# Key lock cylinder for a car's driver door

**Who needs it and why**
- Drivers of a small car, when the remote or the battery is dead. The key turns a lever that works the door latch through a cable.
- It sits in the outside handle's carrier. Thieves will try it with a screwdriver.

**Goals and targets**
- 200,000 a year; factory cost at most €4.00.
- At most 48 mm long; nothing more than 40 mm from the key's axis; at most 120 g.
- The key turns at most 60° each way and moves the cable end at least 16 mm each way.
- It carries 2 N m from the right key, also against a solid stop.
- Lever and key return to the middle by themselves against 1 N of cable drag, so that the key comes out.
- At least 1,000 different keys. The key pushes in with at most 10 N.

**Abuse**
- A wrong key or a screwdriver, turned with up to 15 N m, must not move the cable more than 5 mm or wreck the lock. Any part that gives way does so between 0.5 and 3 N m.
- Afterwards the owner's key works again, without a workshop.
- The part that takes the key withstands a 2 kN pull.

**Environment and life**
- -40 to 80 °C, rain, car washes, dust and frost; 5,000 turns.

**Given interfaces**
- Key: flat, 8 x 3 mm, with the same track in both faces, used either way up. The lock's designer sets the track's steps.
- Cable end: fits a 4.5 mm eye.
- Carrier: takes a 22 mm nose, a 33.5 mm flange and a 3 mm thick bayonet wing of 21.6 mm radius, 6.4 mm from the flange.
- One M6 screw with an 11 mm head slants in at 45° from the lever side. Its seat is 26.7 mm from the key's axis and 9.7 mm from the flange's carrier face, towards the key.
- No public standard; the car maker's drawings apply.

**Maker**
- A car-lock supplier with assembly lines, machining, sintering, presswork, plating, plastics and metal casting, in house or at regular suppliers. Springs, seals and fasteners come from specialists.

---

## What the door asks, in numbers

The key's 2 N m is the working load. At the cable end it becomes 2,000 / 27 = 74 N, with an arm of 27 mm. That arm swings 45° each way and moves the cable 27 × sin 45° = 19.1 mm. Turning the full 60° would allow an 18.5 mm arm, but its eye would then lie over the fixed post that the return spring needs.

The abuse load is 15 N m, more than seven times the working load. It decides the layout.

## Letting go instead of holding

| Option | At the brief's limits | Result |
|---|---|---|
| Solid cylinder | Eight plates share 15,000 / (8 × 6.4) = 293 N each; on 1.3 × 1.2 mm that is 188 MPa, close to zinc's yield | No margin |
| Part that shears | Protects the latch once | The owner's key no longer works |
| Freewheel | Slips before the load builds up | Chosen |

The tumblers therefore lock the core to a sleeve, not to the housing. A sprung catch with a 45° nose holds the sleeve. When a wrong key forces the sleeve round, the notch pushes the catch out by 1.5 mm.

A slipping sleeve alone isn't enough, because a lever fixed to the core would still turn. So the core drives the lever through a sliding ring, whose tooth sits 0.8 mm deep in the core. A peg on the catch draws the ring along, and the tooth leaves. Core and sleeve then spin, and after a full turn the catch drops in again.

Two coil springs of 0.8 mm wire press the catch with about 24 N seated and 50 N lifted. Without friction the sleeve lets go at 50 × 8.8 = 440 N mm. Greased friction should bring that to 0.6 to 1.1 N m, an estimate. Wire of 0.9 mm would press with 85 N, and a lock run dry would then hold on to about 4 N m, past the 3 allowed. With 50 N it lets go at 4 × 50 / 85 = 2.4 N m.

The peg may have to drag a loaded tooth, at an estimated 140 N. Its bending stress is 140 × 1.05 / (3.2 × 2² / 6) = 69 MPa. That is easy for zinc and too much for a plastic catch at 80 °C. But the drag also holds the sleeve: with the springs at 38 N as the tooth leaves, it takes (38 + 140) × 8.8 = 1,570 N mm before friction at the catch, and more than 3 N m dry. The tooth's 3° flanks must be eased, though not so far that the key's torque drives it out.

If the sleeve is left off its notch, a lug on the core takes it along once the right key has turned 52°. Normal travel ends at 45°, so the lug stays out of the way in daily use.

## Finding the middle

The spring must beat the seal's drag, estimated at 25 N mm and 65 at worst, and the cable's 1 × 27 = 27 N mm.

Two opposed springs that balance in the middle have no torque there. At 37 N mm/rad each, 92 N mm of drag would leave the lever 92 / 74 rad = 71° off, so it would not come back at all.

One preloaded spring does it. Its two legs straddle a finger on the lever and a post on the housing. Whichever way the lever turns, the finger takes one leg along while the post holds the other. With 1.1 mm wire, a 28.9 mm mean coil and four turns, 190° of preload gives about 125 N mm in the middle. At the stop the wire sees about 1,200 MPa.

## Eight plates for the car's key

Plates with a window let the blade pass, and a nub in each window rides in the key's track. Three depths, 0.6 mm apart, with neighbours differing by one step at most, keep the track's ramps gentle. Seven plates give 577 codes under that rule; eight give 1,393.

The plates spring out to alternate sides, so each spring has room beside its plate. Plates on opposite sides are the same piece turned half round, which suits a key with the same track in both faces.

## Keeping rain and pullers out

A sprung shutter behind a steel cap keeps dust out but doesn't seal. An O-ring round the core's head does, squeezed only 11%, because it turns with the key and its drag works against the return spring. Water that passes the shutter leaves by a 2 x 8 mm drain.

The housing's mouth is staked to a bead in front of the core's 18 mm shoulder. A 2 kN pull shears it at 2,000 / (2π × 9.15 × 0.95) = 37 MPa.

## Pieces and how they are made

At €4.00 for 30 pieces and their assembly, there is no money for milling slots and wells into a turned core. Casting makes them in one shot. Staking and rolling replace screws and clips.

| Piece | Material | Process | What it asks of the shape |
|---|---|---|---|
| Housing | Zinc | Die casting; mouth staked | Parted through the axis; bore and chamber drafted 0.6° |
| Core | Zinc | Die casting, passivated; tail spread | Slots and wells along the draw; keyway on a slide |
| Sleeve | Steel C45 | Turned, broached, milled; hardened and zinc-plated | Bore, channels and notch straight through |
| Catch, slide | Zinc | Die casting | Features along one draw |
| Lever | PA6-GF30 | Injection moulding | Even walls, no undercut |
| Tumblers, three codes | Stainless 301, hard strip | Progressive stamping | Same outline, one window punch for each code |
| Cap | Stainless 304 | Drawn, pierced; rim rolled | Inside bend of twice the sheet |
| Shutter | Stainless 304 | Stamped and curled | Curl wider than the sheet is thick |
| Springs | Stainless 301 | Coiled | Room for torsion coils to shrink |
| Pin, 1 x 12 mm | Stainless 304 | Bought | Standard diameter |
| O-ring, 15.5 x 1.5 mm | EPDM, 50 Shore A | Bought | Standard size |

The lever holds about 3.3 cm³. In nylon that is about 4.5 g; in zinc the same shape weighs 22 g and takes the lock past 120 g.

## Putting it together

1. Slide the catch and its springs into the housing from the rear. Hold the catch down and feed the sleeve in from the nose.
2. Fit O-ring, shutter, shutter spring, pin and cap to the core, and roll the cap's rim.
3. Drop springs and tumblers into greased slots, and hold them with the lock's own key.
4. Slide the core in, draw the key and stake the mouth, leaving 0.15 mm of end play.
5. Lay the slide over the core's tail. Add the lever with its wound spring, legs astride the post.
6. Spread the tail. Test with a right and a wrong key.

## Check against the brief

| Target | Verdict |
|---|---|
| Length 48 mm | Met: 42.2 |
| 40 mm from the axis | Met: about 35, at the screw's hook |
| 120 g | Met: 110 |
| Turn 60°, cable 16 mm | Met: 45° and 19.1 mm |
| 2 N m | Met at room temperature: tooth 364 N / (0.8 × 3.5) = 130 MPa, about 150 with the slide's 0.1 mm play, in zinc that yields at about 200; lever's guides about 40 MPa and stop lug about 50 MPa in nylon that breaks at about 110 when moist. Hot, to be tested |
| Return to the middle | To be tested: 125 − 65 − 27 = 33 N mm left at worst |
| 1,000 keys | Met: 1,393 |
| Push in with 10 N | To be tested: estimate 5 N |
| Gives way at 0.5 to 3 N m | To be tested: estimate 0.6 to 1.1 greased and 2.4 dry, with the tooth unloaded; loaded and dry it misses, so the tooth's flanks must be eased and the release tested again. Whether catch springs this soft still reseat the tooth has to be tested too |
| 15 N m tool, cable under 5 mm | To be tested: the lever follows about 8°, or 27 × sin 8° = 3.8 mm, but further if a key one step wrong crushes its tumbler |
| Owner's key works again | To be tested, also after a key one step wrong, whose single tumbler has little in hand |
| 2 kN pull | To be tested: 37 MPa at the bead, about 50 in the core's slots |
| Climate, 5,000 turns | To be tested |
| Interfaces | Met: 8 x 3 keyway, 4.5 eye, 22 nose, flange, wing and screw seat as given. Not shown: room in the carrier for the catch's boss, 18.4 mm from the axis and 7.2 mm past the flange; to be checked on the car maker's drawings |
| €4.00 | Not costed, and must be before release, at 200,000 a year; casting, staking and shared tumbler outlines serve it, the steel sleeve and hard tumblers eat into it |

These points stay open, except picking, for which the brief sets no target:

- As-cast faces scatter the seal's squeeze from about 4 to 20%. More squeeze would eat the return torque, but at 4% the ring may leak, so groove and bore need closer sizes, machined if need be.
- The catch is not hardened. Repeated forcing rounds its nose and, more slowly, the edges of sleeve and tumblers. If that takes the release below 0.5 N m, the catch must become hardened steel.
- Three depths and plain plates give modest resistance to picking.
- The lever's 8° depends on how long the tooth overlaps its recess while the catch lifts, so that test comes first.

With a key that is one step wrong, a single tumbler may carry the whole load, on 0.4 x 1.2 mm of its flank. Brass in a zinc sleeve would bear an estimated 1.7 N m, less than the 2.4 of a dry release, so the edge could crush first. That I can't accept, so the tumblers are hard stainless strip and the sleeve is turned from steel, hardened and plated. At 2.4 N m, about 6 mm from the axis, the edge sees 2,400 / (6 × 0.4 × 1.2) = 830 MPa; hard strip yields at about 1,000. At 3 N m, the top of the range allowed, it would see 1,040. The pair must bear more than those 3 N m, so the strip must be harder or the plates thicker. The core's slot round the tumbler must bear as much; it is still zinc and takes the same 3,000 / 6 = 500 N; the spring's well cuts away most of its wall on one flank, so its bearing has to be worked out. Then all that has to be tested. Hard nubs also wear the key's track more than brass would.

I won't release the lock until that test is passed.

design.py (build123d, millimetres) builds the pieces and their assembly, and ends with product, the parts list, where each made piece names the folder of its shop programs. Its other words: bodies: what moves as one, the first standing still; joins: how the copies of a body hold; joints: a tree, each at 0 in the pose drawn; after: joints that move first; holds_by: the pair that keeps a setting, or hand, or load; stops: copies that meet at the end of a range; couples: gears, screws, belts and cables; followers: pushed along until they touch; springs: their two ends; order: each copy with the way it comes from, and how far; show: about six seconds of the product at work; stands: false if it is held, hung or bolted down; mounted: what a wall, door or bench holds; set: formed after fitting; window: a spring in windows of both bodies; pushed: stays until it is moved on; part_of: the larger machine; yearly: how many are made in a year; spec: the ratings, loads, sizes and flows of such a product.

FILE: design.py
"""Car door lock cylinder: eight plate tumblers, a freewheel against forcing, a self-centring cable lever.

The lock's axis is x, from the lever's face to the key face; the lever's arm points to -y.
"""
from math import asin, cos, radians, sin, tan

from build123d import *


DRAFT, CORE_DRAFT, FACE_DRAFT = 1, 0.6, 2  # degrees: outside walls, bores and slots, ring faces
SMALL_EDGE, EDGE, BLEND = 0.3, 0.5, 0.8  # radii
PLAY = 0.1
FIT = 0.1  # the whole play of each fit that centres the core or guides the key
SWING = 45  # of the lever, each way

# Housing
REAR_X, SHOULDER_R = 12.9, 14.5
FLANGE_X, FLANGE_T, FLANGE_R = 14, 2, 16.75
NECK_R, COLLAR_R = 12, 13.8
WING_X, WING_T, WING_R, WING_END_Y, WING_ROOT_Z = 22.4, 3, 21.6, 8.3, -2
RAMP_L, RAMP_DROP = 4.1, 1.2
NOSE_X, NOSE_R = 41, 11
PANEL_X, PANEL_L, PANEL_DEPTH, PANEL_ANGLES = 17.5, 3.7, 0.25, (68, 123)
POST_R, POST_T = 17.3, 3
POST_X = 3.5  # the post's tip, too near the lever's arm for the spring's wire to pass
FOOT_R, FOOT_W, FOOT_T, FOOT_FLANK, FOOT_CORNER = 21, 10, 2.8, 80, 1.5
LIP_X, BORE_R, MOUTH_L, MOUTH_FLARE = 14.4, 8.9, 1.2, 0.4
BEAD_X, BEAD_R, SWAGE_X, SWAGE_R = 38.35, 8.3, 39.3, 9.75  # the mouth is staked in before the core's head, against pulling
DRAIN_X, DRAIN = 33.3, (2, 8)  # open on both sides of the core's reset lug, which rests over it
CHAMBER_X, CHAMBER_TOP, CHAMBER_Z = 21.5, 4, 17.1
BOSS_X, BOSS_W, BOSS_Z = 23.2, 18.8, 18.4
STOP_X, STOP_R, STOP_ANGLE = 15.2, (10.6, 12.9), 15  # the lever's stop lug, in an arc groove

# The housing's bracket. Its hook takes a fixing screw; the car's carrier holds the cable's sheath.
# The hook's sizes are taken from the middle of its seat, along the hook and through it
RIB_X, RIB_ROOT, BRACKET_H = 19.2, 8, 7
HOOK_AT, HOOK_SLANT = (25.7, -26.7, 0), 45
HOOK_IN, HOOK_OUT, HOOK_FRONT, HOOK_BACK, HOOK_TIP_R = 9.8, 8.8, 3, 2.5, (2, 2.8)
HEEL_T, HEEL_L, HEEL_STEP = 4, 1.5, 1.2
HOOK_UNDER, HOOK_SLOPE, CHIN_AT, CHIN_ANGLE, CHIN_R = 7.5, 14, 4.8, 35, 4
SLOT_W, SEAT_W, SEAT_FLARE, LEAD_Z, LEAD_ANGLE = 7, 11.5, 2, 1.5, 26
HOLLOW_X, HOLLOW_W, HOLLOW_L, HOLLOW_Z = 20.9, 2.7, 6.5, 5

# Lever
RIM_R, ARM_T, CUP_R, DRUM_R = 13.5, 3, 11.5, 13.2
ARM_L, EYE_R, EYE_D, EYE_T = 27, 4, 4.5, 4.4
RIB_T, RIB_H = 1.2, 1.2
HUB_X, HUB_R, SPOKES, SPOKE_X, SPOKE_T = 4, 6, 6, 4.2, 1
TAB_R, TAB_W, TAB_T = 16.3, 2.6, 1.5
FINGER_X, FINGER_R, FINGER_T = 13.3, 15.3, 1.6
KEEPER_X, KEEPER_R = 6.3, 14.9  # a step behind the tab, on which the coil seats
FLOOR_X, FLOOR_T = 7.2, 1.8
GUIDE_HOLLOW_Y, GUIDE_HOLLOW = 11.1, (1.3, 3.6)

# Return spring: its crossed legs straddle finger and post, and hold the middle with about 125 N mm
WIRE, COIL_R, COIL_X, COIL_PITCH, COILS = 1.1, 14.45, 6.3, 1.42, 4
KNEE_R, KNEE_ANGLE, LEG_LEAN, LEG_L = 1.4, 9, 16, 6
PRELOAD = 190  # degrees

# Core
TAIL_X, TAIL_R, STAKE_R = 3.1, 4.8, 5.25
DISH_X, DISH_R, DISH_MOUTH_R = 4.4, 3.7, 4.3
RECESS_W, RECESS_R = 3.8, 3.6
RECESS_DEPTH, DOG_R, CORE_R = 6, 5.9, 6.5
HEAD_X, HEAD_R, FACE_X, FACE_R = 34.3, 9, 41.8, 8.2
SEAL_X, SEAL_W, SEAL_R, SEAL_BORE, SEAL_CORD = 36.1, 1.8, 7.8, 15.5, 1.5  # squeezed 11%, the greased O-ring drags about 25 N mm
RETAINER_X, CRIMP_X, CRIMP_R, FLAT_Y = 38.2, 40, 7.1, 7.6
KEY_W, KEY_T, KEY_END_X = 8, 3, 12.5  # for the car's 8 x 3 inner-track key blade
POCKET_X, POCKET_W, POCKET_Z = 35.2, 9.6, (-2.4, 4.3)

# Tumblers, on alternating sides, and their springs; neighbours differ by one step at most, for gentle ramps on the key
CODES, CODE, CODE_STEP = "ABC", "CBAABCBA", 0.6
TUMBLER_X, TUMBLER_PITCH, THROW = 16, 2.3, 1.3
TUMBLER_W, TUMBLER_T, TUMBLER_CORNER = 6, 1.2, 0.1  # one step wrong, 0.4 of its flat flank meets the channel's wall
WINDOW_L, WINDOW_W, NUB_W, NUB_H = 10.5, 3.4, 1.8, 1
EAR_Y, EAR_W, EAR_Z = 1.6, 1.5, 4.7
WELL_Z, WELL_D = 3.95, 2.2
TUMBLER_SPRING = dict(wire=0.2, outer=1.7, active_coils=12, free_length=7.6, fitted_length=6.1)

# Freewheel: the greased sleeve lifts the catch at 0.6 to 1.1 N m, and the catch draws the slide's tooth out of the core
SLEEVE_BORE, CHANNEL_W = 13.15, 6.5
LIFT, DETENT_FLAT, DETENT_FLANK = 1.5, 0.8, 45
CATCH_W, CATCH_TOP, CATCH_Z, CATCH_FOOT = 15.2, 6.5, 9.1, 15
PEG_L, PEG_W, PEG_R = 1.8, 3.2, (7.05, 9.05)
CATCH_SPRING_X, CATCH_SPRING_PITCH = 17.4, 7.1
CATCH_SPRING = dict(wire=0.8, outer=6, active_coils=3, free_length=8.9, fitted_length=7.5)  # the pair gives 24 N seated, 50 N lifted
SLIDE_R, SLIDE_W = 10.2, 17.4
TOOTH_R, TOOTH_W, TOOTH_FLANK = 5.1, 3, 3  # too steep for the key's torque to drive it out
GROOVE_DEPTH, GROOVE_ANGLE = 1.9, SWING + 17

# Reset: past its usual swing the core takes the sleeve along by a lug, so the right key turns a tripped sleeve on
# until the catch stops it at the notch; as the key comes back, the tooth drops in
LUG_L, LUG_ANGLE, LOST_MOTION = 1.2, 16, SWING + 7

# Cap and shutter
CAP_T, CAP_BEND, CAP_RIM_R, OPENING = 0.4, 0.8, 7.5, (8.4, 3.4)
FLAP_T, FLAP_W, FLAP_L = 0.3, 9, 5.3  # a dust flap, no seal
FLAP_ON_KEY, FLAP_OPEN = 81, 107  # degrees: lying on the blade, and against the pocket's wall
KNUCKLE_R, KNUCKLE_ANGLE, GAP_W, GAP_L = 0.55, 270, 4.6, 1.3
PIN_D, PIN_L, PIN_Z = 1, 12, 3.2
FLAP_WIRE, FLAP_COIL_R, FLAP_PITCH, FLAP_COILS, FLAP_PRELOAD = 0.2, 0.68, 0.23, 17, 80
FLAP_LEG, FLAP_LEG_LEAN = 3, (6, 11)  # one leg on the pocket's wall, one on the flap

POSE_HEIGHT, POSE_PITCH, POSE_ROLL = 27.2, 25, 17

HOOK = Plane(HOOK_AT, x_dir=Vector(1, 0, 0).rotate(Axis.Z, -HOOK_SLANT), z_dir=(0, 0, 1))
HOOK_SIDE = Plane(HOOK_AT, x_dir=HOOK.x_dir, z_dir=-HOOK.y_dir)
SLEEVE_R, SLEEVE_L = BORE_R - PLAY, HEAD_X - LIP_X
TUMBLER_R, CHANNEL_R = CORE_R, CORE_R + THROW + PLAY / 2
DOG_X, DRUM_END_X = FLOOR_X + FLOOR_T + PLAY, REAR_X - 3 * PLAY  # the hub alone sets the lever's end play; the drum stays clear
SLIDE_X, SLIDE_END_X = DOG_X + PLAY, REAR_X - 2 * PLAY
CATCH_X, DETENT_Z = REAR_X + PLAY, SLEEVE_R - LIFT
WELL_Y = EAR_Y + THROW - TUMBLER_SPRING["fitted_length"]
PIN_X = FACE_X - FLAP_T - KNUCKLE_R
COIL_WRAP = 360 * COILS + 2 * KNEE_ANGLE
COIL_END_X = COIL_X + COIL_PITCH * COIL_WRAP / 360
FLAP_WRAP = 360 * FLAP_COILS + 90 - FLAP_LEG_LEAN[0] + FLAP_LEG_LEAN[1]
TUMBLERS = [(TUMBLER_X + i * TUMBLER_PITCH, (-1) ** i, code) for i, code in enumerate(CODE)]  # x, the side to which it springs, code


def slope(angle):
    return tan(radians(angle))


def across(x):
    """A plane square to the lock's axis; a sketch on it has y to the right and z upward."""
    return Plane.YZ.offset(x)


def edges_at(builder, *points):
    """For each point, the edge whose middle is nearest."""
    return [min(builder.edges(), key=lambda edge: (edge @ 0.5 - Vector(point)).length) for point in points]


def sector(inner, outer, start, end):
    """A part of a ring between two angles."""
    with BuildSketch() as ring:
        with BuildLine():
            arcs = [CenterArc((0, 0), r, start, end - start) for r in (inner, outer)]
            for t in (0, 1):
                Line(arcs[0] @ t, arcs[1] @ t)
        make_face()
    return ring.sketch


def wedge(tip, flat, flank, base):
    """A blunt tooth under the axis that points at it, from the radius tip to the radius base."""
    half = flat / 2 + (base - tip) * slope(flank)
    with BuildSketch() as tooth:
        Polygon((flat / 2, -tip), (-flat / 2, -tip), (-half, -base), (half, -base), align=None)
    return tooth.sketch


def dog(tip, width):
    """The slide's tooth or the core's recess for it; its tip is an arc about the axis."""
    with BuildSketch() as tooth:
        add(wedge(TOOTH_R - 1, width, TOOTH_FLANK, CORE_R))
        Circle(tip, mode=Mode.SUBTRACT)
    return tooth.sketch


def stop_sector(half_angle, play):
    """The stop lug or its groove, above the axis."""
    with BuildSketch() as section:
        add(sector(STOP_R[0] - play, STOP_R[1] + play, 90 - half_angle, 90 + half_angle))
        fillet(section.vertices(), SMALL_EDGE)
    return section.sketch


def spring_leg(side, x):
    """Knee and leg of the return spring, outward from the coil; side 1 lies over the post, -1 under it."""
    start = Vector(0, -COIL_R, 0).rotate(Axis.X, -side * KNEE_ANGLE) + Vector(x, 0, 0)
    heading = Vector(0, 0, side).rotate(Axis.X, -side * KNEE_ANGLE)
    outward = Vector(0, -1, 0).rotate(Axis.X, side * LEG_LEAN)
    centre = start + heading.rotate(Axis.X, side * 90) * KNEE_R
    end = centre + outward.rotate(Axis.X, -side * 90) * KNEE_R
    return [Edge.make_tangent_arc(start, heading, end), Edge.make_line(end, end + outward * LEG_L)]


def between_legs(inner, outer):
    """The section that fits between the spring's legs, from one distance from the axis to another."""
    knee = spring_leg(1, 0)[1] @ 0
    half = [knee.Z - WIRE / 2 + 0.03 - (r + knee.Y) * slope(LEG_LEAN) for r in (inner, outer)]
    with BuildSketch() as section:
        Polygon((-inner, half[0]), (-outer, half[1]), (-outer, -half[1]), (-inner, -half[0]), align=None)
    return section.sketch


def on_hook(along, deep):
    return tuple(HOOK.from_local_coords((along, deep)))[:2]


def u_slot(width, depth):
    """A U that opens upward, from before the hook's front to a depth behind its seat."""
    with BuildPart() as slot:
        with BuildSketch(HOOK_SIDE.offset(-depth)):
            with BuildLine():
                arc = CenterArc((0, 0), width / 2, 180 + SEAT_FLARE, 180 - 2 * SEAT_FLARE)
                Polyline(arc @ 1, arc @ 1 + (arc % 1) * (BRACKET_H + 1), arc @ 0 - (arc % 0) * (BRACKET_H + 1), arc @ 0)
            make_face()
        extrude(amount=depth + HOOK_FRONT + EDGE)
    return slot.part


def bracket_hollow():
    with BuildPart() as hollow:  # cores the bracket out from below
        with BuildSketch(Plane.XY.offset(-BRACKET_H)):
            with Locations((HOLLOW_X, -COLLAR_R)):
                RectangleRounded(HOLLOW_W, HOLLOW_L, 1, align=(Align.MIN, Align.MAX))
        extrude(amount=BRACKET_H + HOLLOW_Z, taper=DRAFT)
        fillet(hollow.edges().group_by(Axis.Z)[-1], EDGE)
    return hollow.part


def bracket_half(inner, height):
    """The bracket's plan, drawn up or down from the parting plane; inner: its corners on the flange's side."""
    heel = on_hook(-SLOT_W / 2 - HEEL_L, HEEL_T)
    tip = [on_hook(HOOK_OUT, -HOOK_FRONT), on_hook(HOOK_OUT, HOOK_BACK)]
    with BuildPart() as half:
        with BuildSketch() as plan:
            Polygon(*inner, *tip, on_hook(HEEL_STEP - SLOT_W / 2, HOOK_BACK), on_hook(-SLOT_W / 2, HEEL_T), heel, (heel[0], -RIB_ROOT), align=None)
            for corner, radius in zip(tip, HOOK_TIP_R):
                fillet(plan.vertices().sort_by_distance((*corner, 0))[0], radius)
        extrude(amount=height, taper=DRAFT)
    return half.part


def bracket():
    """Rib, web and slanted hook, between flange and wing."""
    toe_x, toe_y = on_hook(-HOOK_IN, -HOOK_FRONT)
    web_x = FLANGE_X + EDGE
    with BuildPart() as part:
        with BuildPart() as rib:  # its front leans back, as a lead-in to the seat
            add(bracket_half([(RIB_X, -RIB_ROOT), (RIB_X, toe_y + RIB_X - toe_x), (toe_x, toe_y)], BRACKET_H))
            ramp = Plane((toe_x, toe_y, LEAD_Z), z_dir=HOOK_SIDE.z_dir + Vector(0, 0, slope(LEAD_ANGLE)))
            split(bisect_by=ramp, keep=Keep.BOTTOM)
            fillet(rib.edges().filter_by(lambda e: (e @ 0.5).Z > 0.01), BLEND)
        with BuildPart() as web:
            add(bracket_half([(web_x, -RIB_ROOT), (web_x, toe_y + toe_x - web_x)], -2 * BRACKET_H))
            with BuildSketch(HOOK_SIDE) as side:
                start, chin = [(s, -HOOK_UNDER - s * slope(HOOK_SLOPE)) for s in (-WING_R - 1, CHIN_AT)]
                Polygon(start, chin, (CHIN_AT + (1 - chin[1]) * slope(CHIN_ANGLE), 1), (start[0], 1), align=None)
                fillet(side.vertices().sort_by(Axis.Y)[0], CHIN_R)
            extrude(amount=WING_R, both=True, mode=Mode.INTERSECT)
            fillet(web.edges().filter_by(lambda e: (e @ 0.5).Z < -0.01), BLEND)
        for slot in (u_slot(SLOT_W, HEEL_T + EDGE), u_slot(SEAT_W, 0)):  # for the shank and head of the car's slanting fixing screw
            add(slot, mode=Mode.SUBTRACT)
        fillet(edges_at(part, (*on_hook(0, -HOOK_FRONT), -SEAT_W / 2), (*on_hook(0, 0), -SLOT_W / 2)), EDGE)
    return part.part


def housing_bore(staked):
    """The lip, and the drafted bore in which sleeve and head run; its mouth is cast with a lead-in, and staked to a bead."""
    def wall(x):
        return x, BORE_R + (x - LIP_X) * slope(CORE_DRAFT)

    lead_in = [(NOSE_X, wall(NOSE_X)[1] + MOUTH_FLARE), wall(NOSE_X - MOUTH_L)]
    bead = [(NOSE_X, SWAGE_R), (SWAGE_X, SWAGE_R), (SWAGE_X, BEAD_R), (BEAD_X, BEAD_R), wall(BEAD_X)]
    with BuildPart() as bore:
        with BuildSketch():
            Polygon((REAR_X, 0), (NOSE_X, 0), *(bead if staked else lead_in), wall(LIP_X), (LIP_X, CORE_R + PLAY), (REAR_X, CORE_R + PLAY), align=None)
        revolve(axis=Axis.X)
    return bore.part


def drain():
    with BuildPart() as hole:  # behind the seal, on the side that is lowest in the door
        with BuildSketch(Plane.XY.offset(-NOSE_R)):
            with Locations((DRAIN_X, 0)):
                RectangleRounded(*DRAIN, BLEND)
        extrude(amount=NOSE_R - CORE_R, taper=FACE_DRAFT)
    return hole.part


def catch_chamber():
    with BuildPart() as chamber:  # open to the rear
        with BuildSketch(across(CHAMBER_X)):
            with Locations((0, -CHAMBER_TOP)):
                RectangleRounded(CATCH_W + FIT, CHAMBER_Z - CHAMBER_TOP, EDGE, align=(Align.CENTER, Align.MAX))
        extrude(amount=REAR_X - CHAMBER_X, taper=-CORE_DRAFT)
        fillet(chamber.edges().group_by(Axis.X)[-1], SMALL_EDGE)
    return chamber.part


def stop_groove():
    with BuildPart() as groove:  # its ends stop the lever
        with BuildSketch(across(REAR_X)):
            add(stop_sector(SWING + STOP_ANGLE, 2.5 * PLAY))
        extrude(amount=STOP_X - REAR_X, taper=CORE_DRAFT)
    return groove.part


def make_housing(staked=True):
    flange_back, face = FLANGE_X + FLANGE_T, slope(FACE_DRAFT)
    with BuildPart() as housing:
        with BuildSketch() as profile:  # shoulder, flange, neck, wing and nose
            Polygon((REAR_X, 0), (NOSE_X, 0), (NOSE_X, NOSE_R), (WING_X + WING_T + (WING_R - NOSE_R) * face, NOSE_R), (WING_X + WING_T, WING_R),
                    (WING_X, WING_R), (WING_X - (WING_R - NECK_R) * face, NECK_R), (flange_back + (FLANGE_R - NECK_R) * face, NECK_R),
                    (flange_back, FLANGE_R), (FLANGE_X, FLANGE_R), (FLANGE_X, SHOULDER_R), (REAR_X, SHOULDER_R - SMALL_EDGE), align=None)
            fillet(profile.vertices().filter_by_position(Axis.Y, 1, WING_R), EDGE - 0.1)
        revolve(axis=Axis.X)
        with BuildPart(mode=Mode.SUBTRACT):  # leaves a collar and one bayonet wing, with a ramp at its end
            with BuildSketch(across(WING_X - 1)):
                Circle(WING_R + 1)
                Polygon((-2 * WING_R, WING_ROOT_Z), (WING_END_Y + WING_R * face, WING_ROOT_Z), (WING_END_Y, WING_R), (0, 2 * WING_R), align=None, mode=Mode.SUBTRACT)
            extrude(amount=WING_T + 2)
            with BuildSketch():
                Polygon((WING_X - RAMP_DROP, WING_END_Y - 2 * RAMP_L), (WING_X + 2 * RAMP_DROP, WING_END_Y + RAMP_L), (WING_X - RAMP_DROP, WING_END_Y + RAMP_L), align=None)
            extrude(amount=WING_R + 1, dir=(slope(DRAFT), 0, 1))
            with BuildSketch(across(NOSE_X)):
                Circle(COLLAR_R)
            extrude(amount=-NOSE_X, mode=Mode.SUBTRACT)
        add(bracket())
        fillet(edges_at(housing, (WING_X, -(NECK_R + WING_R) / 2, BRACKET_H)), EDGE)
        fillet(edges_at(housing, *[(x, WING_END_Y, COLLAR_R + 1) for x in (WING_X + RAMP_DROP, WING_X + WING_T)]), SMALL_EDGE)
        with BuildPart() as foot:  # the spring's post on its foot
            with BuildSketch(across(FLANGE_X)) as outline:
                with Locations((-BORE_R - 1, 0)):
                    Trapezoid(FOOT_W, FOOT_R - BORE_R - 1, FOOT_FLANK, rotation=90, align=(Align.CENTER, Align.MIN))
                fillet(outline.vertices().group_by(Axis.X)[0], FOOT_CORNER)
            extrude(amount=FOOT_T)
            fillet(foot.edges().group_by(Axis.X)[-1], BLEND)
        with BuildSketch(across(FLANGE_X)) as blend:  # the foot blends into the flange's rim
            add(sector(NECK_R, FLANGE_R - PLAY, 160, 200))
            add(outline.sketch_local)
            fillet(blend.vertices().filter_by(lambda v: abs(Vector(v).length - FLANGE_R) < 2 * PLAY and abs(v.Y) < FOOT_W / 2), FOOT_CORNER)
        extrude(amount=FLANGE_T - PLAY)
        with BuildSketch(across(FLANGE_X)) as post:
            add(between_legs(POST_R, POST_R + POST_T))
            fillet(post.vertices(), BLEND)
        extrude(amount=POST_X - FLANGE_X, taper=CORE_DRAFT)
        fillet(housing.edges().group_by(Axis.X)[0], EDGE)
        fillet(edges_at(housing, (FLANGE_X, -POST_R, 0)), EDGE)
        with BuildSketch(across(PANEL_X)):  # marking panel
            add(sector(NECK_R - PANEL_DEPTH, NECK_R + 0.1, *PANEL_ANGLES))
        extrude(amount=PANEL_L, mode=Mode.SUBTRACT)
        with BuildPart() as boss:  # round the catch
            with BuildSketch():
                RectangleRounded(2 * BOSS_X, BOSS_W, 2)
            extrude(amount=-BOSS_Z, taper=DRAFT)
            fillet(boss.edges().group_by(Axis.Z)[0], 1.5)
            split(bisect_by=across(FLANGE_X))
        for room in (bracket_hollow(), housing_bore(staked), drain(), catch_chamber(), stop_groove()):
            add(room, mode=Mode.SUBTRACT)
    return housing.part

def make_lever():
    taper = asin((RIM_R - EYE_R) / ARM_L)
    with BuildPart() as lever:
        with BuildSketch(across(ARM_T)) as outline:  # rim and arm
            Circle(RIM_R)
            with Locations((-ARM_L, 0)):
                Circle(EYE_R)
            Polygon(*[(y - r * sin(taper), s * r * cos(taper)) for y, r, s in ((0, RIM_R, 1), (-ARM_L, EYE_R, 1), (-ARM_L, EYE_R, -1), (0, RIM_R, -1))], align=None)
        extrude(amount=-ARM_T, taper=DRAFT)
        fillet(lever.edges().group_by(Axis.X)[0], EDGE)
        with BuildSketch(across(0)) as pockets:  # between the arm's three ribs
            add(outline.sketch_local)
            offset(amount=-RIB_T)
            Circle(DRUM_R, mode=Mode.SUBTRACT)
            with Locations((-ARM_L, 0)):
                Circle(EYE_R - SMALL_EDGE, mode=Mode.SUBTRACT)
            Rectangle(2 * ARM_L, RIB_T, mode=Mode.SUBTRACT)
            fillet(pockets.vertices(), SMALL_EDGE)
        extrude(amount=RIB_H, taper=FACE_DRAFT, mode=Mode.SUBTRACT)
        with BuildSketch():  # drum
            Polygon((ARM_T, 0), (DRUM_END_X, 0), (DRUM_END_X, DRUM_R - (DRUM_END_X - ARM_T) * slope(CORE_DRAFT)), (ARM_T, DRUM_R), align=None)
        revolve(axis=Axis.X)
        with BuildSketch() as cup:  # cup, round the hub
            Polygon((0, 0), (HUB_X, 0), (HUB_X, HUB_R), (FLOOR_X, HUB_R + 0.1), (FLOOR_X, CUP_R - FLOOR_X * slope(DRAFT)), (0, CUP_R), align=None)
            fillet(cup.vertices().group_by(Axis.X)[-1], EDGE)
        revolve(axis=Axis.X, mode=Mode.SUBTRACT)
        with BuildSketch(across(FLOOR_X + EDGE)) as spokes:  # the hub's ribs, which blend into it
            Circle(HUB_R - 2 * PLAY)
            with PolarLocations((CUP_R + EDGE) / 2, SPOKES):
                Rectangle(CUP_R + EDGE, SPOKE_T)
            fillet(spokes.vertices().filter_by(lambda v: Vector(v).length < HUB_R), 2 * BLEND)
        extrude(amount=SPOKE_X - FLOOR_X - EDGE, taper=DRAFT)
        with BuildSketch(across(ARM_T)):  # the eye's boss
            with Locations((-ARM_L, 0)):
                Circle(EYE_R - 0.1)
        extrude(amount=EYE_T - ARM_T)
        fillet(lever.edges().filter_by_position(Axis.X, EYE_T - 0.01, EYE_T + 0.01), EDGE)
        for reach, width, length in ((TAB_R, TAB_W, TAB_T), (KEEPER_R, RIB_T, KEEPER_X - ARM_T)):  # tab and step that keep the coil in place
            with BuildSketch(across(ARM_T)):
                RectangleRounded(reach, width, SMALL_EDGE, align=(Align.MIN, Align.CENTER))
                Circle(CUP_R + 1, mode=Mode.SUBTRACT)
            extrude(amount=length, taper=DRAFT)
        with BuildSketch(across(ARM_T)) as finger:  # carries one leg of the spring or the other
            add(between_legs(FINGER_R - 1, FINGER_R + FINGER_T))
            Circle(FINGER_R + FINGER_T, mode=Mode.INTERSECT)
            Circle(FINGER_R, mode=Mode.SUBTRACT)
            fillet(finger.vertices().filter_by(lambda v: abs(v.Y) > 1), EDGE + 0.1)
        extrude(amount=FINGER_X - ARM_T, taper=CORE_DRAFT)
        with BuildSketch(across(DRUM_END_X)) as room:  # for the slide and its lift, between two cored guides
            with Locations((0, -LIFT / 2)):
                Circle(SLIDE_R + LIFT / 2 + 3 * PLAY)
            Rectangle(SLIDE_W + FIT, 2 * DRUM_R, mode=Mode.INTERSECT)
            fillet(room.vertices(), 1)
            with GridLocations(2 * GUIDE_HOLLOW_Y, 1, 2, 1):
                RectangleRounded(*GUIDE_HOLLOW, EDGE + 0.1)
        extrude(amount=FLOOR_X + FLOOR_T - DRUM_END_X, taper=CORE_DRAFT, mode=Mode.SUBTRACT)
        fillet(lever.edges(Select.LAST).group_by(Axis.X)[0], SMALL_EDGE)
        with BuildSketch(across(DRUM_END_X)):  # stop lug
            add(stop_sector(STOP_ANGLE, 0))
        extrude(amount=STOP_X - 2.5 * PLAY - DRUM_END_X, taper=CORE_DRAFT)
        with BuildSketch(across(0)):  # bores for the core's tail and the cable's end
            Circle(TAIL_R + PLAY)
            with Locations((-ARM_L, 0)):
                Circle(EYE_D / 2)
        extrude(amount=REAR_X, mode=Mode.SUBTRACT)
        fillet(lever.edges().group_by(Axis.X)[0].filter_by(GeomType.CIRCLE).filter_by(lambda e: round(e.radius, 2) in (CUP_R, EYE_D / 2)), SMALL_EDGE)
    return lever.part


def wire(path, diameter):
    with BuildPart() as part:
        with BuildSketch(Plane(path[0] @ 0, z_dir=path[0] % 0)):
            Circle(diameter / 2)
        sweep(path=Wire(path))
    return part.part


def return_spring_path():
    (knee, leg), last = spring_leg(-1, COIL_X), spring_leg(1, COIL_END_X)
    start = Plane((COIL_X, 0, 0), x_dir=knee @ 0 - Vector(COIL_X, 0, 0), z_dir=(1, 0, 0))
    coil = start * Edge.make_helix(COIL_PITCH, COIL_END_X - COIL_X, COIL_R, lefthand=True)
    return [Edge.make_line(leg @ 1, leg @ 0), Edge.make_three_point_arc(knee @ 1, knee @ 0.5, knee @ 0), coil, *last]


def make_return_spring():
    return wire(return_spring_path(), WIRE)


def wells(side):
    with BuildPart() as room:  # for the springs and ears on one side of the core
        for x in [x for x, s, _ in TUMBLERS if s == side]:
            with BuildSketch(Plane((x, side * HEAD_R, side * WELL_Z), x_dir=(0, 0, side), z_dir=(0, -side, 0))):
                Circle(WELL_D / 2)
                Rectangle(WELL_Z - TUMBLER_W / 2 + 2 * PLAY, TUMBLER_T + 4 * PLAY, align=(Align.MAX, Align.CENTER))
            extrude(amount=HEAD_R - WELL_Y, taper=CORE_DRAFT)
    return room.part


def keyway():
    with BuildPart() as room:  # key slot, the shutter's pocket and the seat of its pin
        for x in (KEY_END_X, POCKET_X):  # only the broad sides have draft: the short lands between the tumblers guide the blade's edges
            with BuildSketch(across(x)):
                RectangleRounded(KEY_W + FIT, KEY_T + FIT + 2 * (x - KEY_END_X) * slope(CORE_DRAFT), SMALL_EDGE)
        loft()
        with BuildSketch(across(FACE_X)):
            with Locations((0, sum(POCKET_Z) / 2)):
                RectangleRounded(POCKET_W, POCKET_Z[1] - POCKET_Z[0], EDGE)
        extrude(amount=POCKET_X - FACE_X, taper=CORE_DRAFT)
        fillet(room.faces().filter_by_position(Axis.X, POCKET_X - 0.01, POCKET_X + 0.01).sort_by(SortBy.AREA)[-1].outer_wire().edges(), SMALL_EDGE)
        with BuildSketch(across(POCKET_X)):  # lead-in for the blade
            RectangleRounded(KEY_W + BLEND, KEY_T + BLEND, BLEND)
        extrude(amount=-BLEND, taper=30)
        with BuildSketch(across(FACE_X)):
            with Locations((0, PIN_Z)):
                Rectangle(PIN_L + 2 * PLAY, PIN_D + PLAY)
        extrude(amount=PIN_X - PIN_D / 2 - FACE_X)
    return room.part


def button_outline(grow):
    """Two flats keep the cap's opening in line with the keyway."""
    with BuildSketch() as outline:
        Circle(FACE_R + grow)
        Rectangle(2 * (FLAT_Y + grow), 3 * FACE_R, mode=Mode.INTERSECT)
        fillet(outline.vertices().filter_by(lambda v: abs(v.Y) > 1), 2 + grow)
    return outline.sketch


def button(face, grow=0):
    """The front of the core's head, from the plane of its face inward; grown by the sheet, the outside of the cap."""
    with BuildPart() as part:
        with BuildSketch(face.offset(-grow)):
            add(button_outline(grow))
        extrude(amount=FACE_X - CRIMP_X + 2 * grow)
        for end, radius in ((0, CAP_BEND), (-1, CAP_T)):
            fillet(part.edges().group_by(Axis(face.origin, face.z_dir))[end], radius + grow)
    return part.part


def make_core():
    rim_x, lean = HUB_X - PLAY, 0.1
    seal = (SEAL_X - SEAL_W / 2, SEAL_X + SEAL_W / 2)
    with BuildPart() as core:
        with BuildSketch() as profile:  # spread rim, journal, driving collar, barrel, and head with seal groove, retaining flange and neck
            Polygon((DISH_X, 0), (CRIMP_X, 0), (CRIMP_X, CRIMP_R), (RETAINER_X + lean / 2, CRIMP_R), (RETAINER_X - lean / 2, HEAD_R),
                    (seal[1] + lean, HEAD_R), (seal[1], SEAL_R), (seal[0], SEAL_R), (seal[0] - lean, HEAD_R),
                    (HEAD_X + lean, HEAD_R), (HEAD_X, CORE_R), (REAR_X, CORE_R), (REAR_X, DOG_R), (DOG_X, DOG_R - 0.04), (DOG_X, TAIL_R),
                    (rim_x, TAIL_R - 0.05), (rim_x, STAKE_R), (TAIL_X, STAKE_R), (TAIL_X, DISH_MOUTH_R), (DISH_X, DISH_R), align=None)
            fillet(profile.vertices().group_by(Axis.X)[0], SMALL_EDGE)
        revolve(axis=Axis.X)
        add(button(Plane((FACE_X, 0, 0), x_dir=(0, 1, 0), z_dir=(-1, 0, 0))))
        with BuildSketch(across(HEAD_X - LUG_L)):  # reset lug
            add(sector(CORE_R - EDGE, HEAD_R - PLAY, -90 - LUG_ANGLE, -90 + LUG_ANGLE))
        extrude(amount=LUG_L + 2 * lean)
        with BuildSketch(across(DISH_X)):  # flat-sided recess in the tail
            Circle(RECESS_R)
            Rectangle(2 * TAIL_R, RECESS_W, mode=Mode.INTERSECT)
        extrude(amount=RECESS_DEPTH, taper=DRAFT, mode=Mode.SUBTRACT)
        with BuildSketch(across(DOG_X)):  # recess for the slide's tooth, drafted like it
            add(dog(TOOTH_R - 2.5 * PLAY, TOOTH_W + FIT + 2 * (SLIDE_END_X - DOG_X) * slope(CORE_DRAFT)))
        extrude(amount=REAR_X - DOG_X, taper=CORE_DRAFT, mode=Mode.SUBTRACT)
        flare = 2 * HEAD_R * slope(CORE_DRAFT)
        for side in (1, -1):  # tumbler slots, drafted from the middle
            with BuildSketch(Plane.XZ.offset(side * HEAD_R)):
                with Locations(*[(x, 0) for x, _, _ in TUMBLERS]):
                    Rectangle(TUMBLER_T + 1.5 * PLAY + flare, TUMBLER_W + FIT + flare)
            extrude(amount=-side * HEAD_R, taper=CORE_DRAFT, mode=Mode.SUBTRACT)
        for room in (wells(1), wells(-1), keyway()):
            add(room, mode=Mode.SUBTRACT)
    return core.part


def tumbler_outline():
    with BuildSketch() as outline:
        Circle(TUMBLER_R)
        Rectangle(TUMBLER_W, 3 * TUMBLER_R, mode=Mode.INTERSECT)
        fillet(outline.vertices().filter_by(lambda v: abs(v.X) > 1), TUMBLER_CORNER)
        with Locations((0, EAR_Y)):
            Rectangle(EAR_Z, EAR_W, align=(Align.MIN, Align.MIN))
        fillet(outline.vertices().filter_by_position(Axis.Y, EAR_Y - PLAY, EAR_Y + EAR_W + PLAY), SMALL_EDGE)
    return outline.sketch


def tumbler_window(code):
    """The key passes through it; the nub rides in the key's track at the height of the code."""
    with BuildSketch() as window:
        Rectangle(WINDOW_W, WINDOW_L)
        with Locations((WINDOW_W / 2, (CODES.index(code) - 1) * CODE_STEP)):
            Rectangle(2 * NUB_H, NUB_W, mode=Mode.SUBTRACT)
        fillet(window.vertices(), SMALL_EDGE)
    return window.sketch


def make_tumbler(code):
    with BuildPart() as tumbler:
        with BuildSketch():
            add(tumbler_outline())
            add(tumbler_window(code), mode=Mode.SUBTRACT)
        extrude(amount=TUMBLER_T)
    return tumbler.part


def coil_spring(sizes):
    with BuildPart() as spring:
        with BuildSketch():
            Circle(sizes["outer"] / 2)
            Circle(sizes["outer"] / 2 - sizes["wire"], mode=Mode.SUBTRACT)
        extrude(amount=sizes["fitted_length"])
    return spring.part


def make_tumbler_spring():
    return coil_spring(TUMBLER_SPRING)


def make_catch_spring():
    return coil_spring(CATCH_SPRING)


def sleeve_bore(stock=0):
    """The bore and, once broached, its two locking channels; stock: what turning leaves for the broach."""
    with BuildSketch() as section:
        if not stock:
            Circle(CHANNEL_R)
            Rectangle(3 * CORE_R, CHANNEL_W, mode=Mode.INTERSECT)
        Circle(SLEEVE_BORE / 2 - stock)
    return section.sketch


def make_sleeve(stock=0):
    with BuildPart() as sleeve:
        with BuildSketch(across(HEAD_X)):  # turned to the taper of the housing's bore
            Circle(SLEEVE_R + SLEEVE_L * slope(CORE_DRAFT))
        extrude(amount=-SLEEVE_L, taper=CORE_DRAFT)
        with BuildSketch(across(HEAD_X)):
            add(sleeve_bore(stock))
        extrude(amount=-SLEEVE_L, mode=Mode.SUBTRACT)
        with BuildSketch(across(HEAD_X)):  # notch for the catch, milled straight through
            add(wedge(DETENT_Z, DETENT_FLAT, DETENT_FLANK, SLEEVE_R + 1))
        extrude(amount=-SLEEVE_L, mode=Mode.SUBTRACT)
        with BuildSketch(across(HEAD_X)):  # the reset lug swings in this gap, and water leaves by it
            add(sector(1, HEAD_R + 1, -90 - LOST_MOTION - LUG_ANGLE, -90 + LOST_MOTION + LUG_ANGLE))
        extrude(amount=-LUG_L - PLAY, mode=Mode.SUBTRACT)
    return sleeve.part


def make_catch():
    length = CHAMBER_X - CATCH_X - PLAY
    with BuildPart() as catch:
        for depth in (CATCH_TOP, CATCH_FOOT):  # a saddle under the sleeve; its cheeks guide it level with the detent
            with BuildSketch(Plane.XY.offset(-CATCH_Z)):
                with Locations((CATCH_X, 0)):
                    RectangleRounded(length, CATCH_W, 1, align=(Align.MIN, Align.CENTER))
            extrude(amount=CATCH_Z - depth, taper=CORE_DRAFT)
        with BuildSketch(across(CATCH_X)):
            Circle(CATCH_Z - PLAY / 2)
        extrude(amount=length, mode=Mode.SUBTRACT)
        with BuildSketch(across(CATCH_X + PLAY)) as detent:
            add(wedge(DETENT_Z, DETENT_FLAT, DETENT_FLANK, CATCH_Z))
            fillet(detent.vertices().group_by(Axis.Y)[-1], EDGE)
        extrude(amount=length - 2 * PLAY)
        with BuildSketch(across(CATCH_X - PEG_L)):  # peg, curved like the slide's groove and rooted behind the sleeve
            add(sector(*PEG_R, -135, -45))
            Rectangle(PEG_W, 2 * CHAMBER_Z, mode=Mode.INTERSECT)
        extrude(amount=PEG_L + LIP_X - CATCH_X - 3 * PLAY)
        with BuildSketch(Plane.XY.offset(-CATCH_FOOT)):  # spring pockets
            with Locations((CATCH_SPRING_X, 0)), GridLocations(1, CATCH_SPRING_PITCH, 1, 2):
                Circle(CATCH_SPRING["outer"] / 2 + 1.5 * PLAY)
        extrude(amount=CATCH_FOOT + CATCH_SPRING["fitted_length"] - CHAMBER_Z, taper=CORE_DRAFT, mode=Mode.SUBTRACT)
    return catch.part


def make_slide():
    length = SLIDE_END_X - SLIDE_X
    with BuildPart() as slide:  # drafted like the lever's guides and the core's collar, so that the small ends enter first
        with BuildSketch(across(SLIDE_END_X)) as outline:
            Circle(SLIDE_R)
            Rectangle(SLIDE_W, 3 * SLIDE_R, mode=Mode.INTERSECT)
            fillet(outline.vertices().filter_by(lambda v: abs(v.Y) > 1), 1)
        extrude(amount=-length, taper=CORE_DRAFT)
        fillet(slide.edges().group_by(Axis.X)[0], EDGE)
        with BuildSketch(across(SLIDE_END_X)):  # long hole round the core's collar, and the tooth
            with Locations((0, LIFT / 2)):
                SlotCenterToCenter(LIFT + 4 * PLAY, 2 * DOG_R + FIT, rotation=90)
        extrude(amount=-length, taper=CORE_DRAFT, mode=Mode.SUBTRACT)
        with BuildSketch(across(SLIDE_X)):
            add(dog(TOOTH_R, TOOTH_W + 2 * length * slope(CORE_DRAFT)))
        extrude(amount=length, taper=CORE_DRAFT)
        with BuildSketch(across(SLIDE_END_X)) as groove:  # passes along the catch's peg as the lever swings
            add(sector(PEG_R[0] - PLAY, PEG_R[1] + PLAY / 2, -90 - GROOVE_ANGLE, -90 + GROOVE_ANGLE))
            fillet(groove.vertices(), SMALL_EDGE)
        extrude(amount=-GROOVE_DEPTH, mode=Mode.SUBTRACT)
    return slide.part


def make_cap():
    """Its key face lies on z = 0; the rim is drawn as rolled."""
    face = Plane.XY.offset(CAP_T)
    with BuildPart() as cap:
        add(button(face, CAP_T))
        add(button(face), mode=Mode.SUBTRACT)
        with BuildSketch(face.offset(CAP_BEND)):
            Circle(CAP_RIM_R)
        extrude(amount=FACE_X - CRIMP_X, mode=Mode.SUBTRACT)
        with BuildSketch():
            RectangleRounded(*OPENING, CAP_T)
        extrude(amount=CAP_T, mode=Mode.SUBTRACT)
    return cap.part


def make_shutter():
    """It lies on z = 0, with its knuckles along x."""
    with BuildPart() as shutter:
        with BuildSketch():
            Rectangle(FLAP_W, FLAP_L, align=(Align.CENTER, Align.MAX))
        extrude(amount=FLAP_T)
        with BuildSketch(Plane.YZ):
            with Locations((0, KNUCKLE_R + FLAP_T)):
                add(sector(KNUCKLE_R, KNUCKLE_R + FLAP_T, -90, KNUCKLE_ANGLE - 90))
        extrude(amount=FLAP_W / 2, both=True)
        with BuildSketch():  # gap for the spring
            RectangleRounded(GAP_W, 2 * GAP_L, FLAP_T)
        extrude(amount=2 * (KNUCKLE_R + FLAP_T), mode=Mode.SUBTRACT)
    return shutter.part


def shutter_spring_path():
    length = FLAP_PITCH * FLAP_WRAP / 360
    start = Plane((0, -length / 2, 0), x_dir=Vector(0, 0, 1).rotate(Axis.Y, FLAP_LEG_LEAN[0]), z_dir=(0, 1, 0))
    coil = start * Edge.make_helix(FLAP_PITCH, length, FLAP_COIL_R)
    first, last = [Vector((coil % t).X, 0, (coil % t).Z).normalized() * FLAP_LEG for t in (0, 1)]
    return [Edge.make_line(coil @ 0 - first, coil @ 0), coil, Edge.make_line(coil @ 1, coil @ 1 + last)]


def make_shutter_spring():
    return wire(shutter_spring_path(), FLAP_WIRE)


def make_shutter_pin():
    with BuildPart() as pin:
        Cylinder(PIN_D / 2, PIN_L, align=(Align.CENTER, Align.CENTER, Align.MIN))
        chamfer(pin.edges().filter_by(GeomType.CIRCLE), 0.1)
    return pin.part


def make_head_seal():
    with BuildPart() as seal:
        Torus((SEAL_BORE + SEAL_CORD) / 2, SEAL_CORD / 2)
    return seal.part


POSE = Pos(0, 0, POSE_HEIGHT) * Rot(0, POSE_PITCH, 0) * Rot(POSE_ROLL, 0, 0)


def place(origin, z=(0, 0, 1), x=None):
    return POSE * Plane(origin, x_dir=x, z_dir=z).location


def at(*point):
    return list((POSE * Pos(*point)).position)


def way(*direction):
    return list(Vector(at(*direction)) - POSE.position)


def tumblers(code):
    tumbler = make_tumbler(code)
    return [place((x + TUMBLER_T / 2, side * THROW, 0), (-1, 0, 0), (0, 0, side)) * tumbler for x, side, c in TUMBLERS if c == code]


if __name__ == "__main__":
    tumbler_spring, catch_spring = make_tumbler_spring(), make_catch_spring()
    assembly = Compound(children=[
        POSE * make_housing(),  # Housing-1
        POSE * make_lever(),  # Lever-1
        POSE * make_return_spring(),  # Return spring-1
        POSE * make_core(),  # Core-1
        POSE * make_sleeve(),  # Sleeve-1
        POSE * make_catch(),  # Catch-1
        POSE * make_slide(),  # Slide-1
        *tumblers("A"),  # Tumbler A
        *tumblers("B"),  # Tumbler B
        *tumblers("C"),  # Tumbler C
        *[place((x, side * WELL_Y, side * WELL_Z), (0, side, 0)) * tumbler_spring for x, side, _ in TUMBLERS],  # Tumbler spring
        *[place((CATCH_SPRING_X, side * CATCH_SPRING_PITCH / 2, -CHAMBER_Z)) * catch_spring for side in (1, -1)],  # Catch spring
        place((FACE_X + CAP_T, 0, 0), (-1, 0, 0), (0, 1, 0)) * make_cap(),  # Cap-1
        place((FACE_X, 0, PIN_Z), (-1, 0, 0), (0, -1, 0)) * make_shutter(),  # Shutter-1
        place((PIN_X, -PIN_L / 2, PIN_Z), (0, 1, 0)) * make_shutter_pin(),  # Shutter pin-1
        POSE * Pos(PIN_X, 0, PIN_Z) * make_shutter_spring(),  # Shutter spring-1
        place((SEAL_X, 0, 0), (1, 0, 0)) * make_head_seal(),  # Head seal-1
    ])

AXIS = {"at": at(0, 0, 0), "axis": way(1, 0, 0)}
# Each tumbler's joint and body, its copy, its spring, its x and its side
PLATES = [(f"tumbler {i + 1}", f"Tumbler {code}-{CODE[:i + 1].count(code)}", f"Tumbler spring-{i + 1}", x, side) for i, (x, side, code) in enumerate(TUMBLERS)]
KEY_IN = {"shutter": FLAP_ON_KEY, **{name: THROW for name, *_ in PLATES}}  # as the right key sets them
KEY_OUT = dict.fromkeys(KEY_IN, 0)
return_path, shutter_path = return_spring_path(), [Pos(PIN_X, 0, PIN_Z) * edge for edge in shutter_spring_path()]

product = {
    "name": "Car door lock cylinder with cable lever",
    "yearly": 200000,

    "pieces": {
        "Housing": {"folder": "housing", "material": "zinc", "finish": "zinc", "set": True},
        "Lever": {"folder": "lever", "material": "PA6-GF30", "finish": "black plastic"},
        "Return spring": {"folder": "return_spring", "material": "stainless spring steel 301", "finish": "stainless steel"},
        "Core": {"folder": "core", "material": "zinc", "finish": "zinc", "set": True},
        "Sleeve": {"folder": "sleeve", "material": "steel C45", "finish": "zinc"},
        "Catch": {"folder": "catch", "material": "zinc", "finish": "zinc"},
        "Slide": {"folder": "slide", "material": "zinc", "finish": "zinc"},
        **{f"Tumbler {code}": {"folder": f"tumbler_{code.lower()}", "material": "stainless spring steel 301", "finish": "stainless steel"} for code in CODES},
        "Tumbler spring": {"folder": "tumbler_spring", "material": "stainless spring steel 301", "finish": "stainless steel"},
        "Catch spring": {"folder": "catch_spring", "material": "stainless spring steel 301", "finish": "stainless steel"},
        "Cap": {"folder": "cap", "material": "stainless steel 304", "finish": "stainless steel", "set": True},
        "Shutter": {"folder": "shutter", "material": "stainless steel 304", "finish": "stainless steel"},
        "Shutter spring": {"folder": "shutter_spring", "material": "stainless spring steel 301", "finish": "stainless steel"},
        "Shutter pin": {"bought": "ISO2338 1x12", "material": "stainless steel 304", "finish": "stainless steel"},
        "Head seal": {"bought": "ORING 15.5x1.5 50 Shore A", "material": "rubber EPDM", "finish": "black rubber"},
    },
    "bodies": {
        "housing": ["Housing-1"],
        "sleeve": ["Sleeve-1"],
        "core": ["Core-1", "Cap-1", "Shutter pin-1", "Shutter spring-1", "Head seal-1", *[spring for _, _, spring, _, _ in PLATES]],
        "lever": ["Lever-1"],
        "slide": ["Slide-1"],
        "catch": ["Catch-1"],
        "shutter": ["Shutter-1"],
        **{name: [copy] for name, copy, *_ in PLATES},
    },
    # The core's tail is also staked over the lever's hub; the lever turns under it, so that is no join
    "joins": [["Cap-1", "Core-1", "crimp"]],
    "joints": [
        {"name": "key", "type": "hinge", "on": "housing", "moves": "lever", **AXIS, "range": [-SWING, SWING], "after": KEY_IN},
        {"name": "freewheel", "type": "hinge", "on": "lever", "moves": "core", **AXIS},
        {"name": "sleeve", "type": "hinge", "on": "housing", "moves": "sleeve", **AXIS, "holds_by": ["Catch-1", "Sleeve-1"]},
        {"name": "catch", "type": "slide", "on": "housing", "moves": "catch", "at": at(CATCH_SPRING_X, 0, -CATCH_Z), "axis": way(0, 0, -1), "range": [0, LIFT + PLAY]},
        {"name": "slide", "type": "slide", "on": "lever", "moves": "slide", "at": at(SLIDE_X, 0, 0), "axis": way(0, 0, -1), "range": [0, LIFT + PLAY]},
        {"name": "shutter", "type": "hinge", "on": "core", "moves": "shutter", "at": at(PIN_X, 0, PIN_Z), "axis": way(0, 1, 0), "range": [0, FLAP_OPEN]},
        *[{"name": name, "type": "slide", "on": "core", "moves": name, "at": at(x, 0, 0), "axis": way(0, -side, 0), "range": [0, 2 * THROW]} for name, _, _, x, side in PLATES],
    ],
    "couples": [{"follows": "slide", "drive": "catch", "ratio": 1, "between": ["Slide-1", "Catch-1"]}],
    "followers": [
        {"joint": "sleeve", "between": ["Sleeve-1", PLATES[0][1]], "pushed": True},
        {"joint": "catch", "between": ["Catch-1", "Sleeve-1"], "toward": -1},
    ],
    "stops": [
        *[{"joint": "key", "at": end, "between": ["Lever-1", "Housing-1"]} for end in (-SWING, SWING)],
        {"joint": "shutter", "at": 0, "between": ["Shutter-1", "Cap-1"]},
        {"joint": "shutter", "at": FLAP_OPEN, "between": ["Shutter-1", "Core-1"]},
        *[{"joint": name, "at": end, "between": [copy, "Sleeve-1"]} for name, copy, *_ in PLATES for end in (0, 2 * THROW)],
    ],
    "springs": [
        {"copy": "Return spring-1", "from": ["housing", at(*return_path[-1] @ 0.5)], "to": ["lever", at(*return_path[0] @ 1)], "window": True},
        {"copy": "Shutter spring-1", "from": ["core", at(*shutter_path[0] @ 0)], "to": ["shutter", at(*shutter_path[-1] @ 1)]},
        *[{"copy": f"Catch spring-{k + 1}", "from": ["housing", at(CATCH_SPRING_X, y, -CHAMBER_Z)], "to": ["catch", at(CATCH_SPRING_X, y, CATCH_SPRING["fitted_length"] - CHAMBER_Z)]}
          for k, y in enumerate((CATCH_SPRING_PITCH / 2, -CATCH_SPRING_PITCH / 2))],
        *[{"copy": spring, "from": ["core", at(x, side * WELL_Y, side * WELL_Z)], "to": [name, at(x, side * (EAR_Y + THROW), side * WELL_Z)]} for name, _, spring, x, side in PLATES],
    ],
    "order": [
        {"put": ["Housing-1"]},
        # The catch goes in on slack springs while the bore is empty, and is held down by its peg as the sleeve comes over it
        {"group": "catch", "steps": [{"put": ["Catch-1"]}, {"put": ["Catch spring-1", "Catch spring-2"], "from": way(0, 0, -1), "travel": 8}]},
        {"put": ["@catch"], "from": way(-1, 0, 0), "travel": 20},
        {"put": ["Sleeve-1"], "from": way(1, 0, 0), "travel": 30},
        {"group": "core", "steps": [
            {"put": ["Core-1"]},
            {"put": ["Head seal-1"], "from": way(1, 0, 0), "travel": 8},
            {"group": "flap", "steps": [
                {"put": ["Shutter-1"]},
                {"put": ["Shutter spring-1"], "from": way(-1, 0, 0), "travel": 5},
                {"put": ["Shutter pin-1"], "from": way(0, 1, 0), "travel": 12}]},
            {"put": ["@flap"], "from": way(1, 0, 0), "travel": 8},
            {"put": ["Cap-1"], "from": way(1, 0, 0), "travel": 6},
            *[{"put": [plate[k] for plate in PLATES if plate[-1] == side], "from": way(0, side, 0), "travel": 16} for side in (1, -1) for k in (2, 1)]]},
        {"put": ["@core"], "from": way(1, 0, 0), "travel": 42},
        {"put": ["Slide-1"], "from": way(-1, 0, 0), "travel": 14},
        {"group": "lever", "steps": [{"put": ["Lever-1"]}, {"put": ["Return spring-1"], "from": way(1, 0, 0), "travel": 10}]},
        {"put": ["@lever"], "from": way(-1, 0, 0), "travel": 14},
    ],
    "show": [
        {"move": KEY_IN, "seconds": 0.6},
        {"move": {"key": SWING}, "seconds": 1.2},
        {"move": {"key": 0}, "seconds": 0.6},
        {"move": {"key": -SWING}, "seconds": 1.2},
        {"move": {"key": 0}, "seconds": 0.6},
        {"move": KEY_OUT, "seconds": 0.4},
        {"move": {"freewheel": 360}, "seconds": 1.6},
    ],
    "spec": {"grams": 110, "loads": [{"joint": "key", "newton_metres": 2}]},
    "stands": False,
    "mounted": ["Housing-1"],
    "part_of": "car door handle",
}
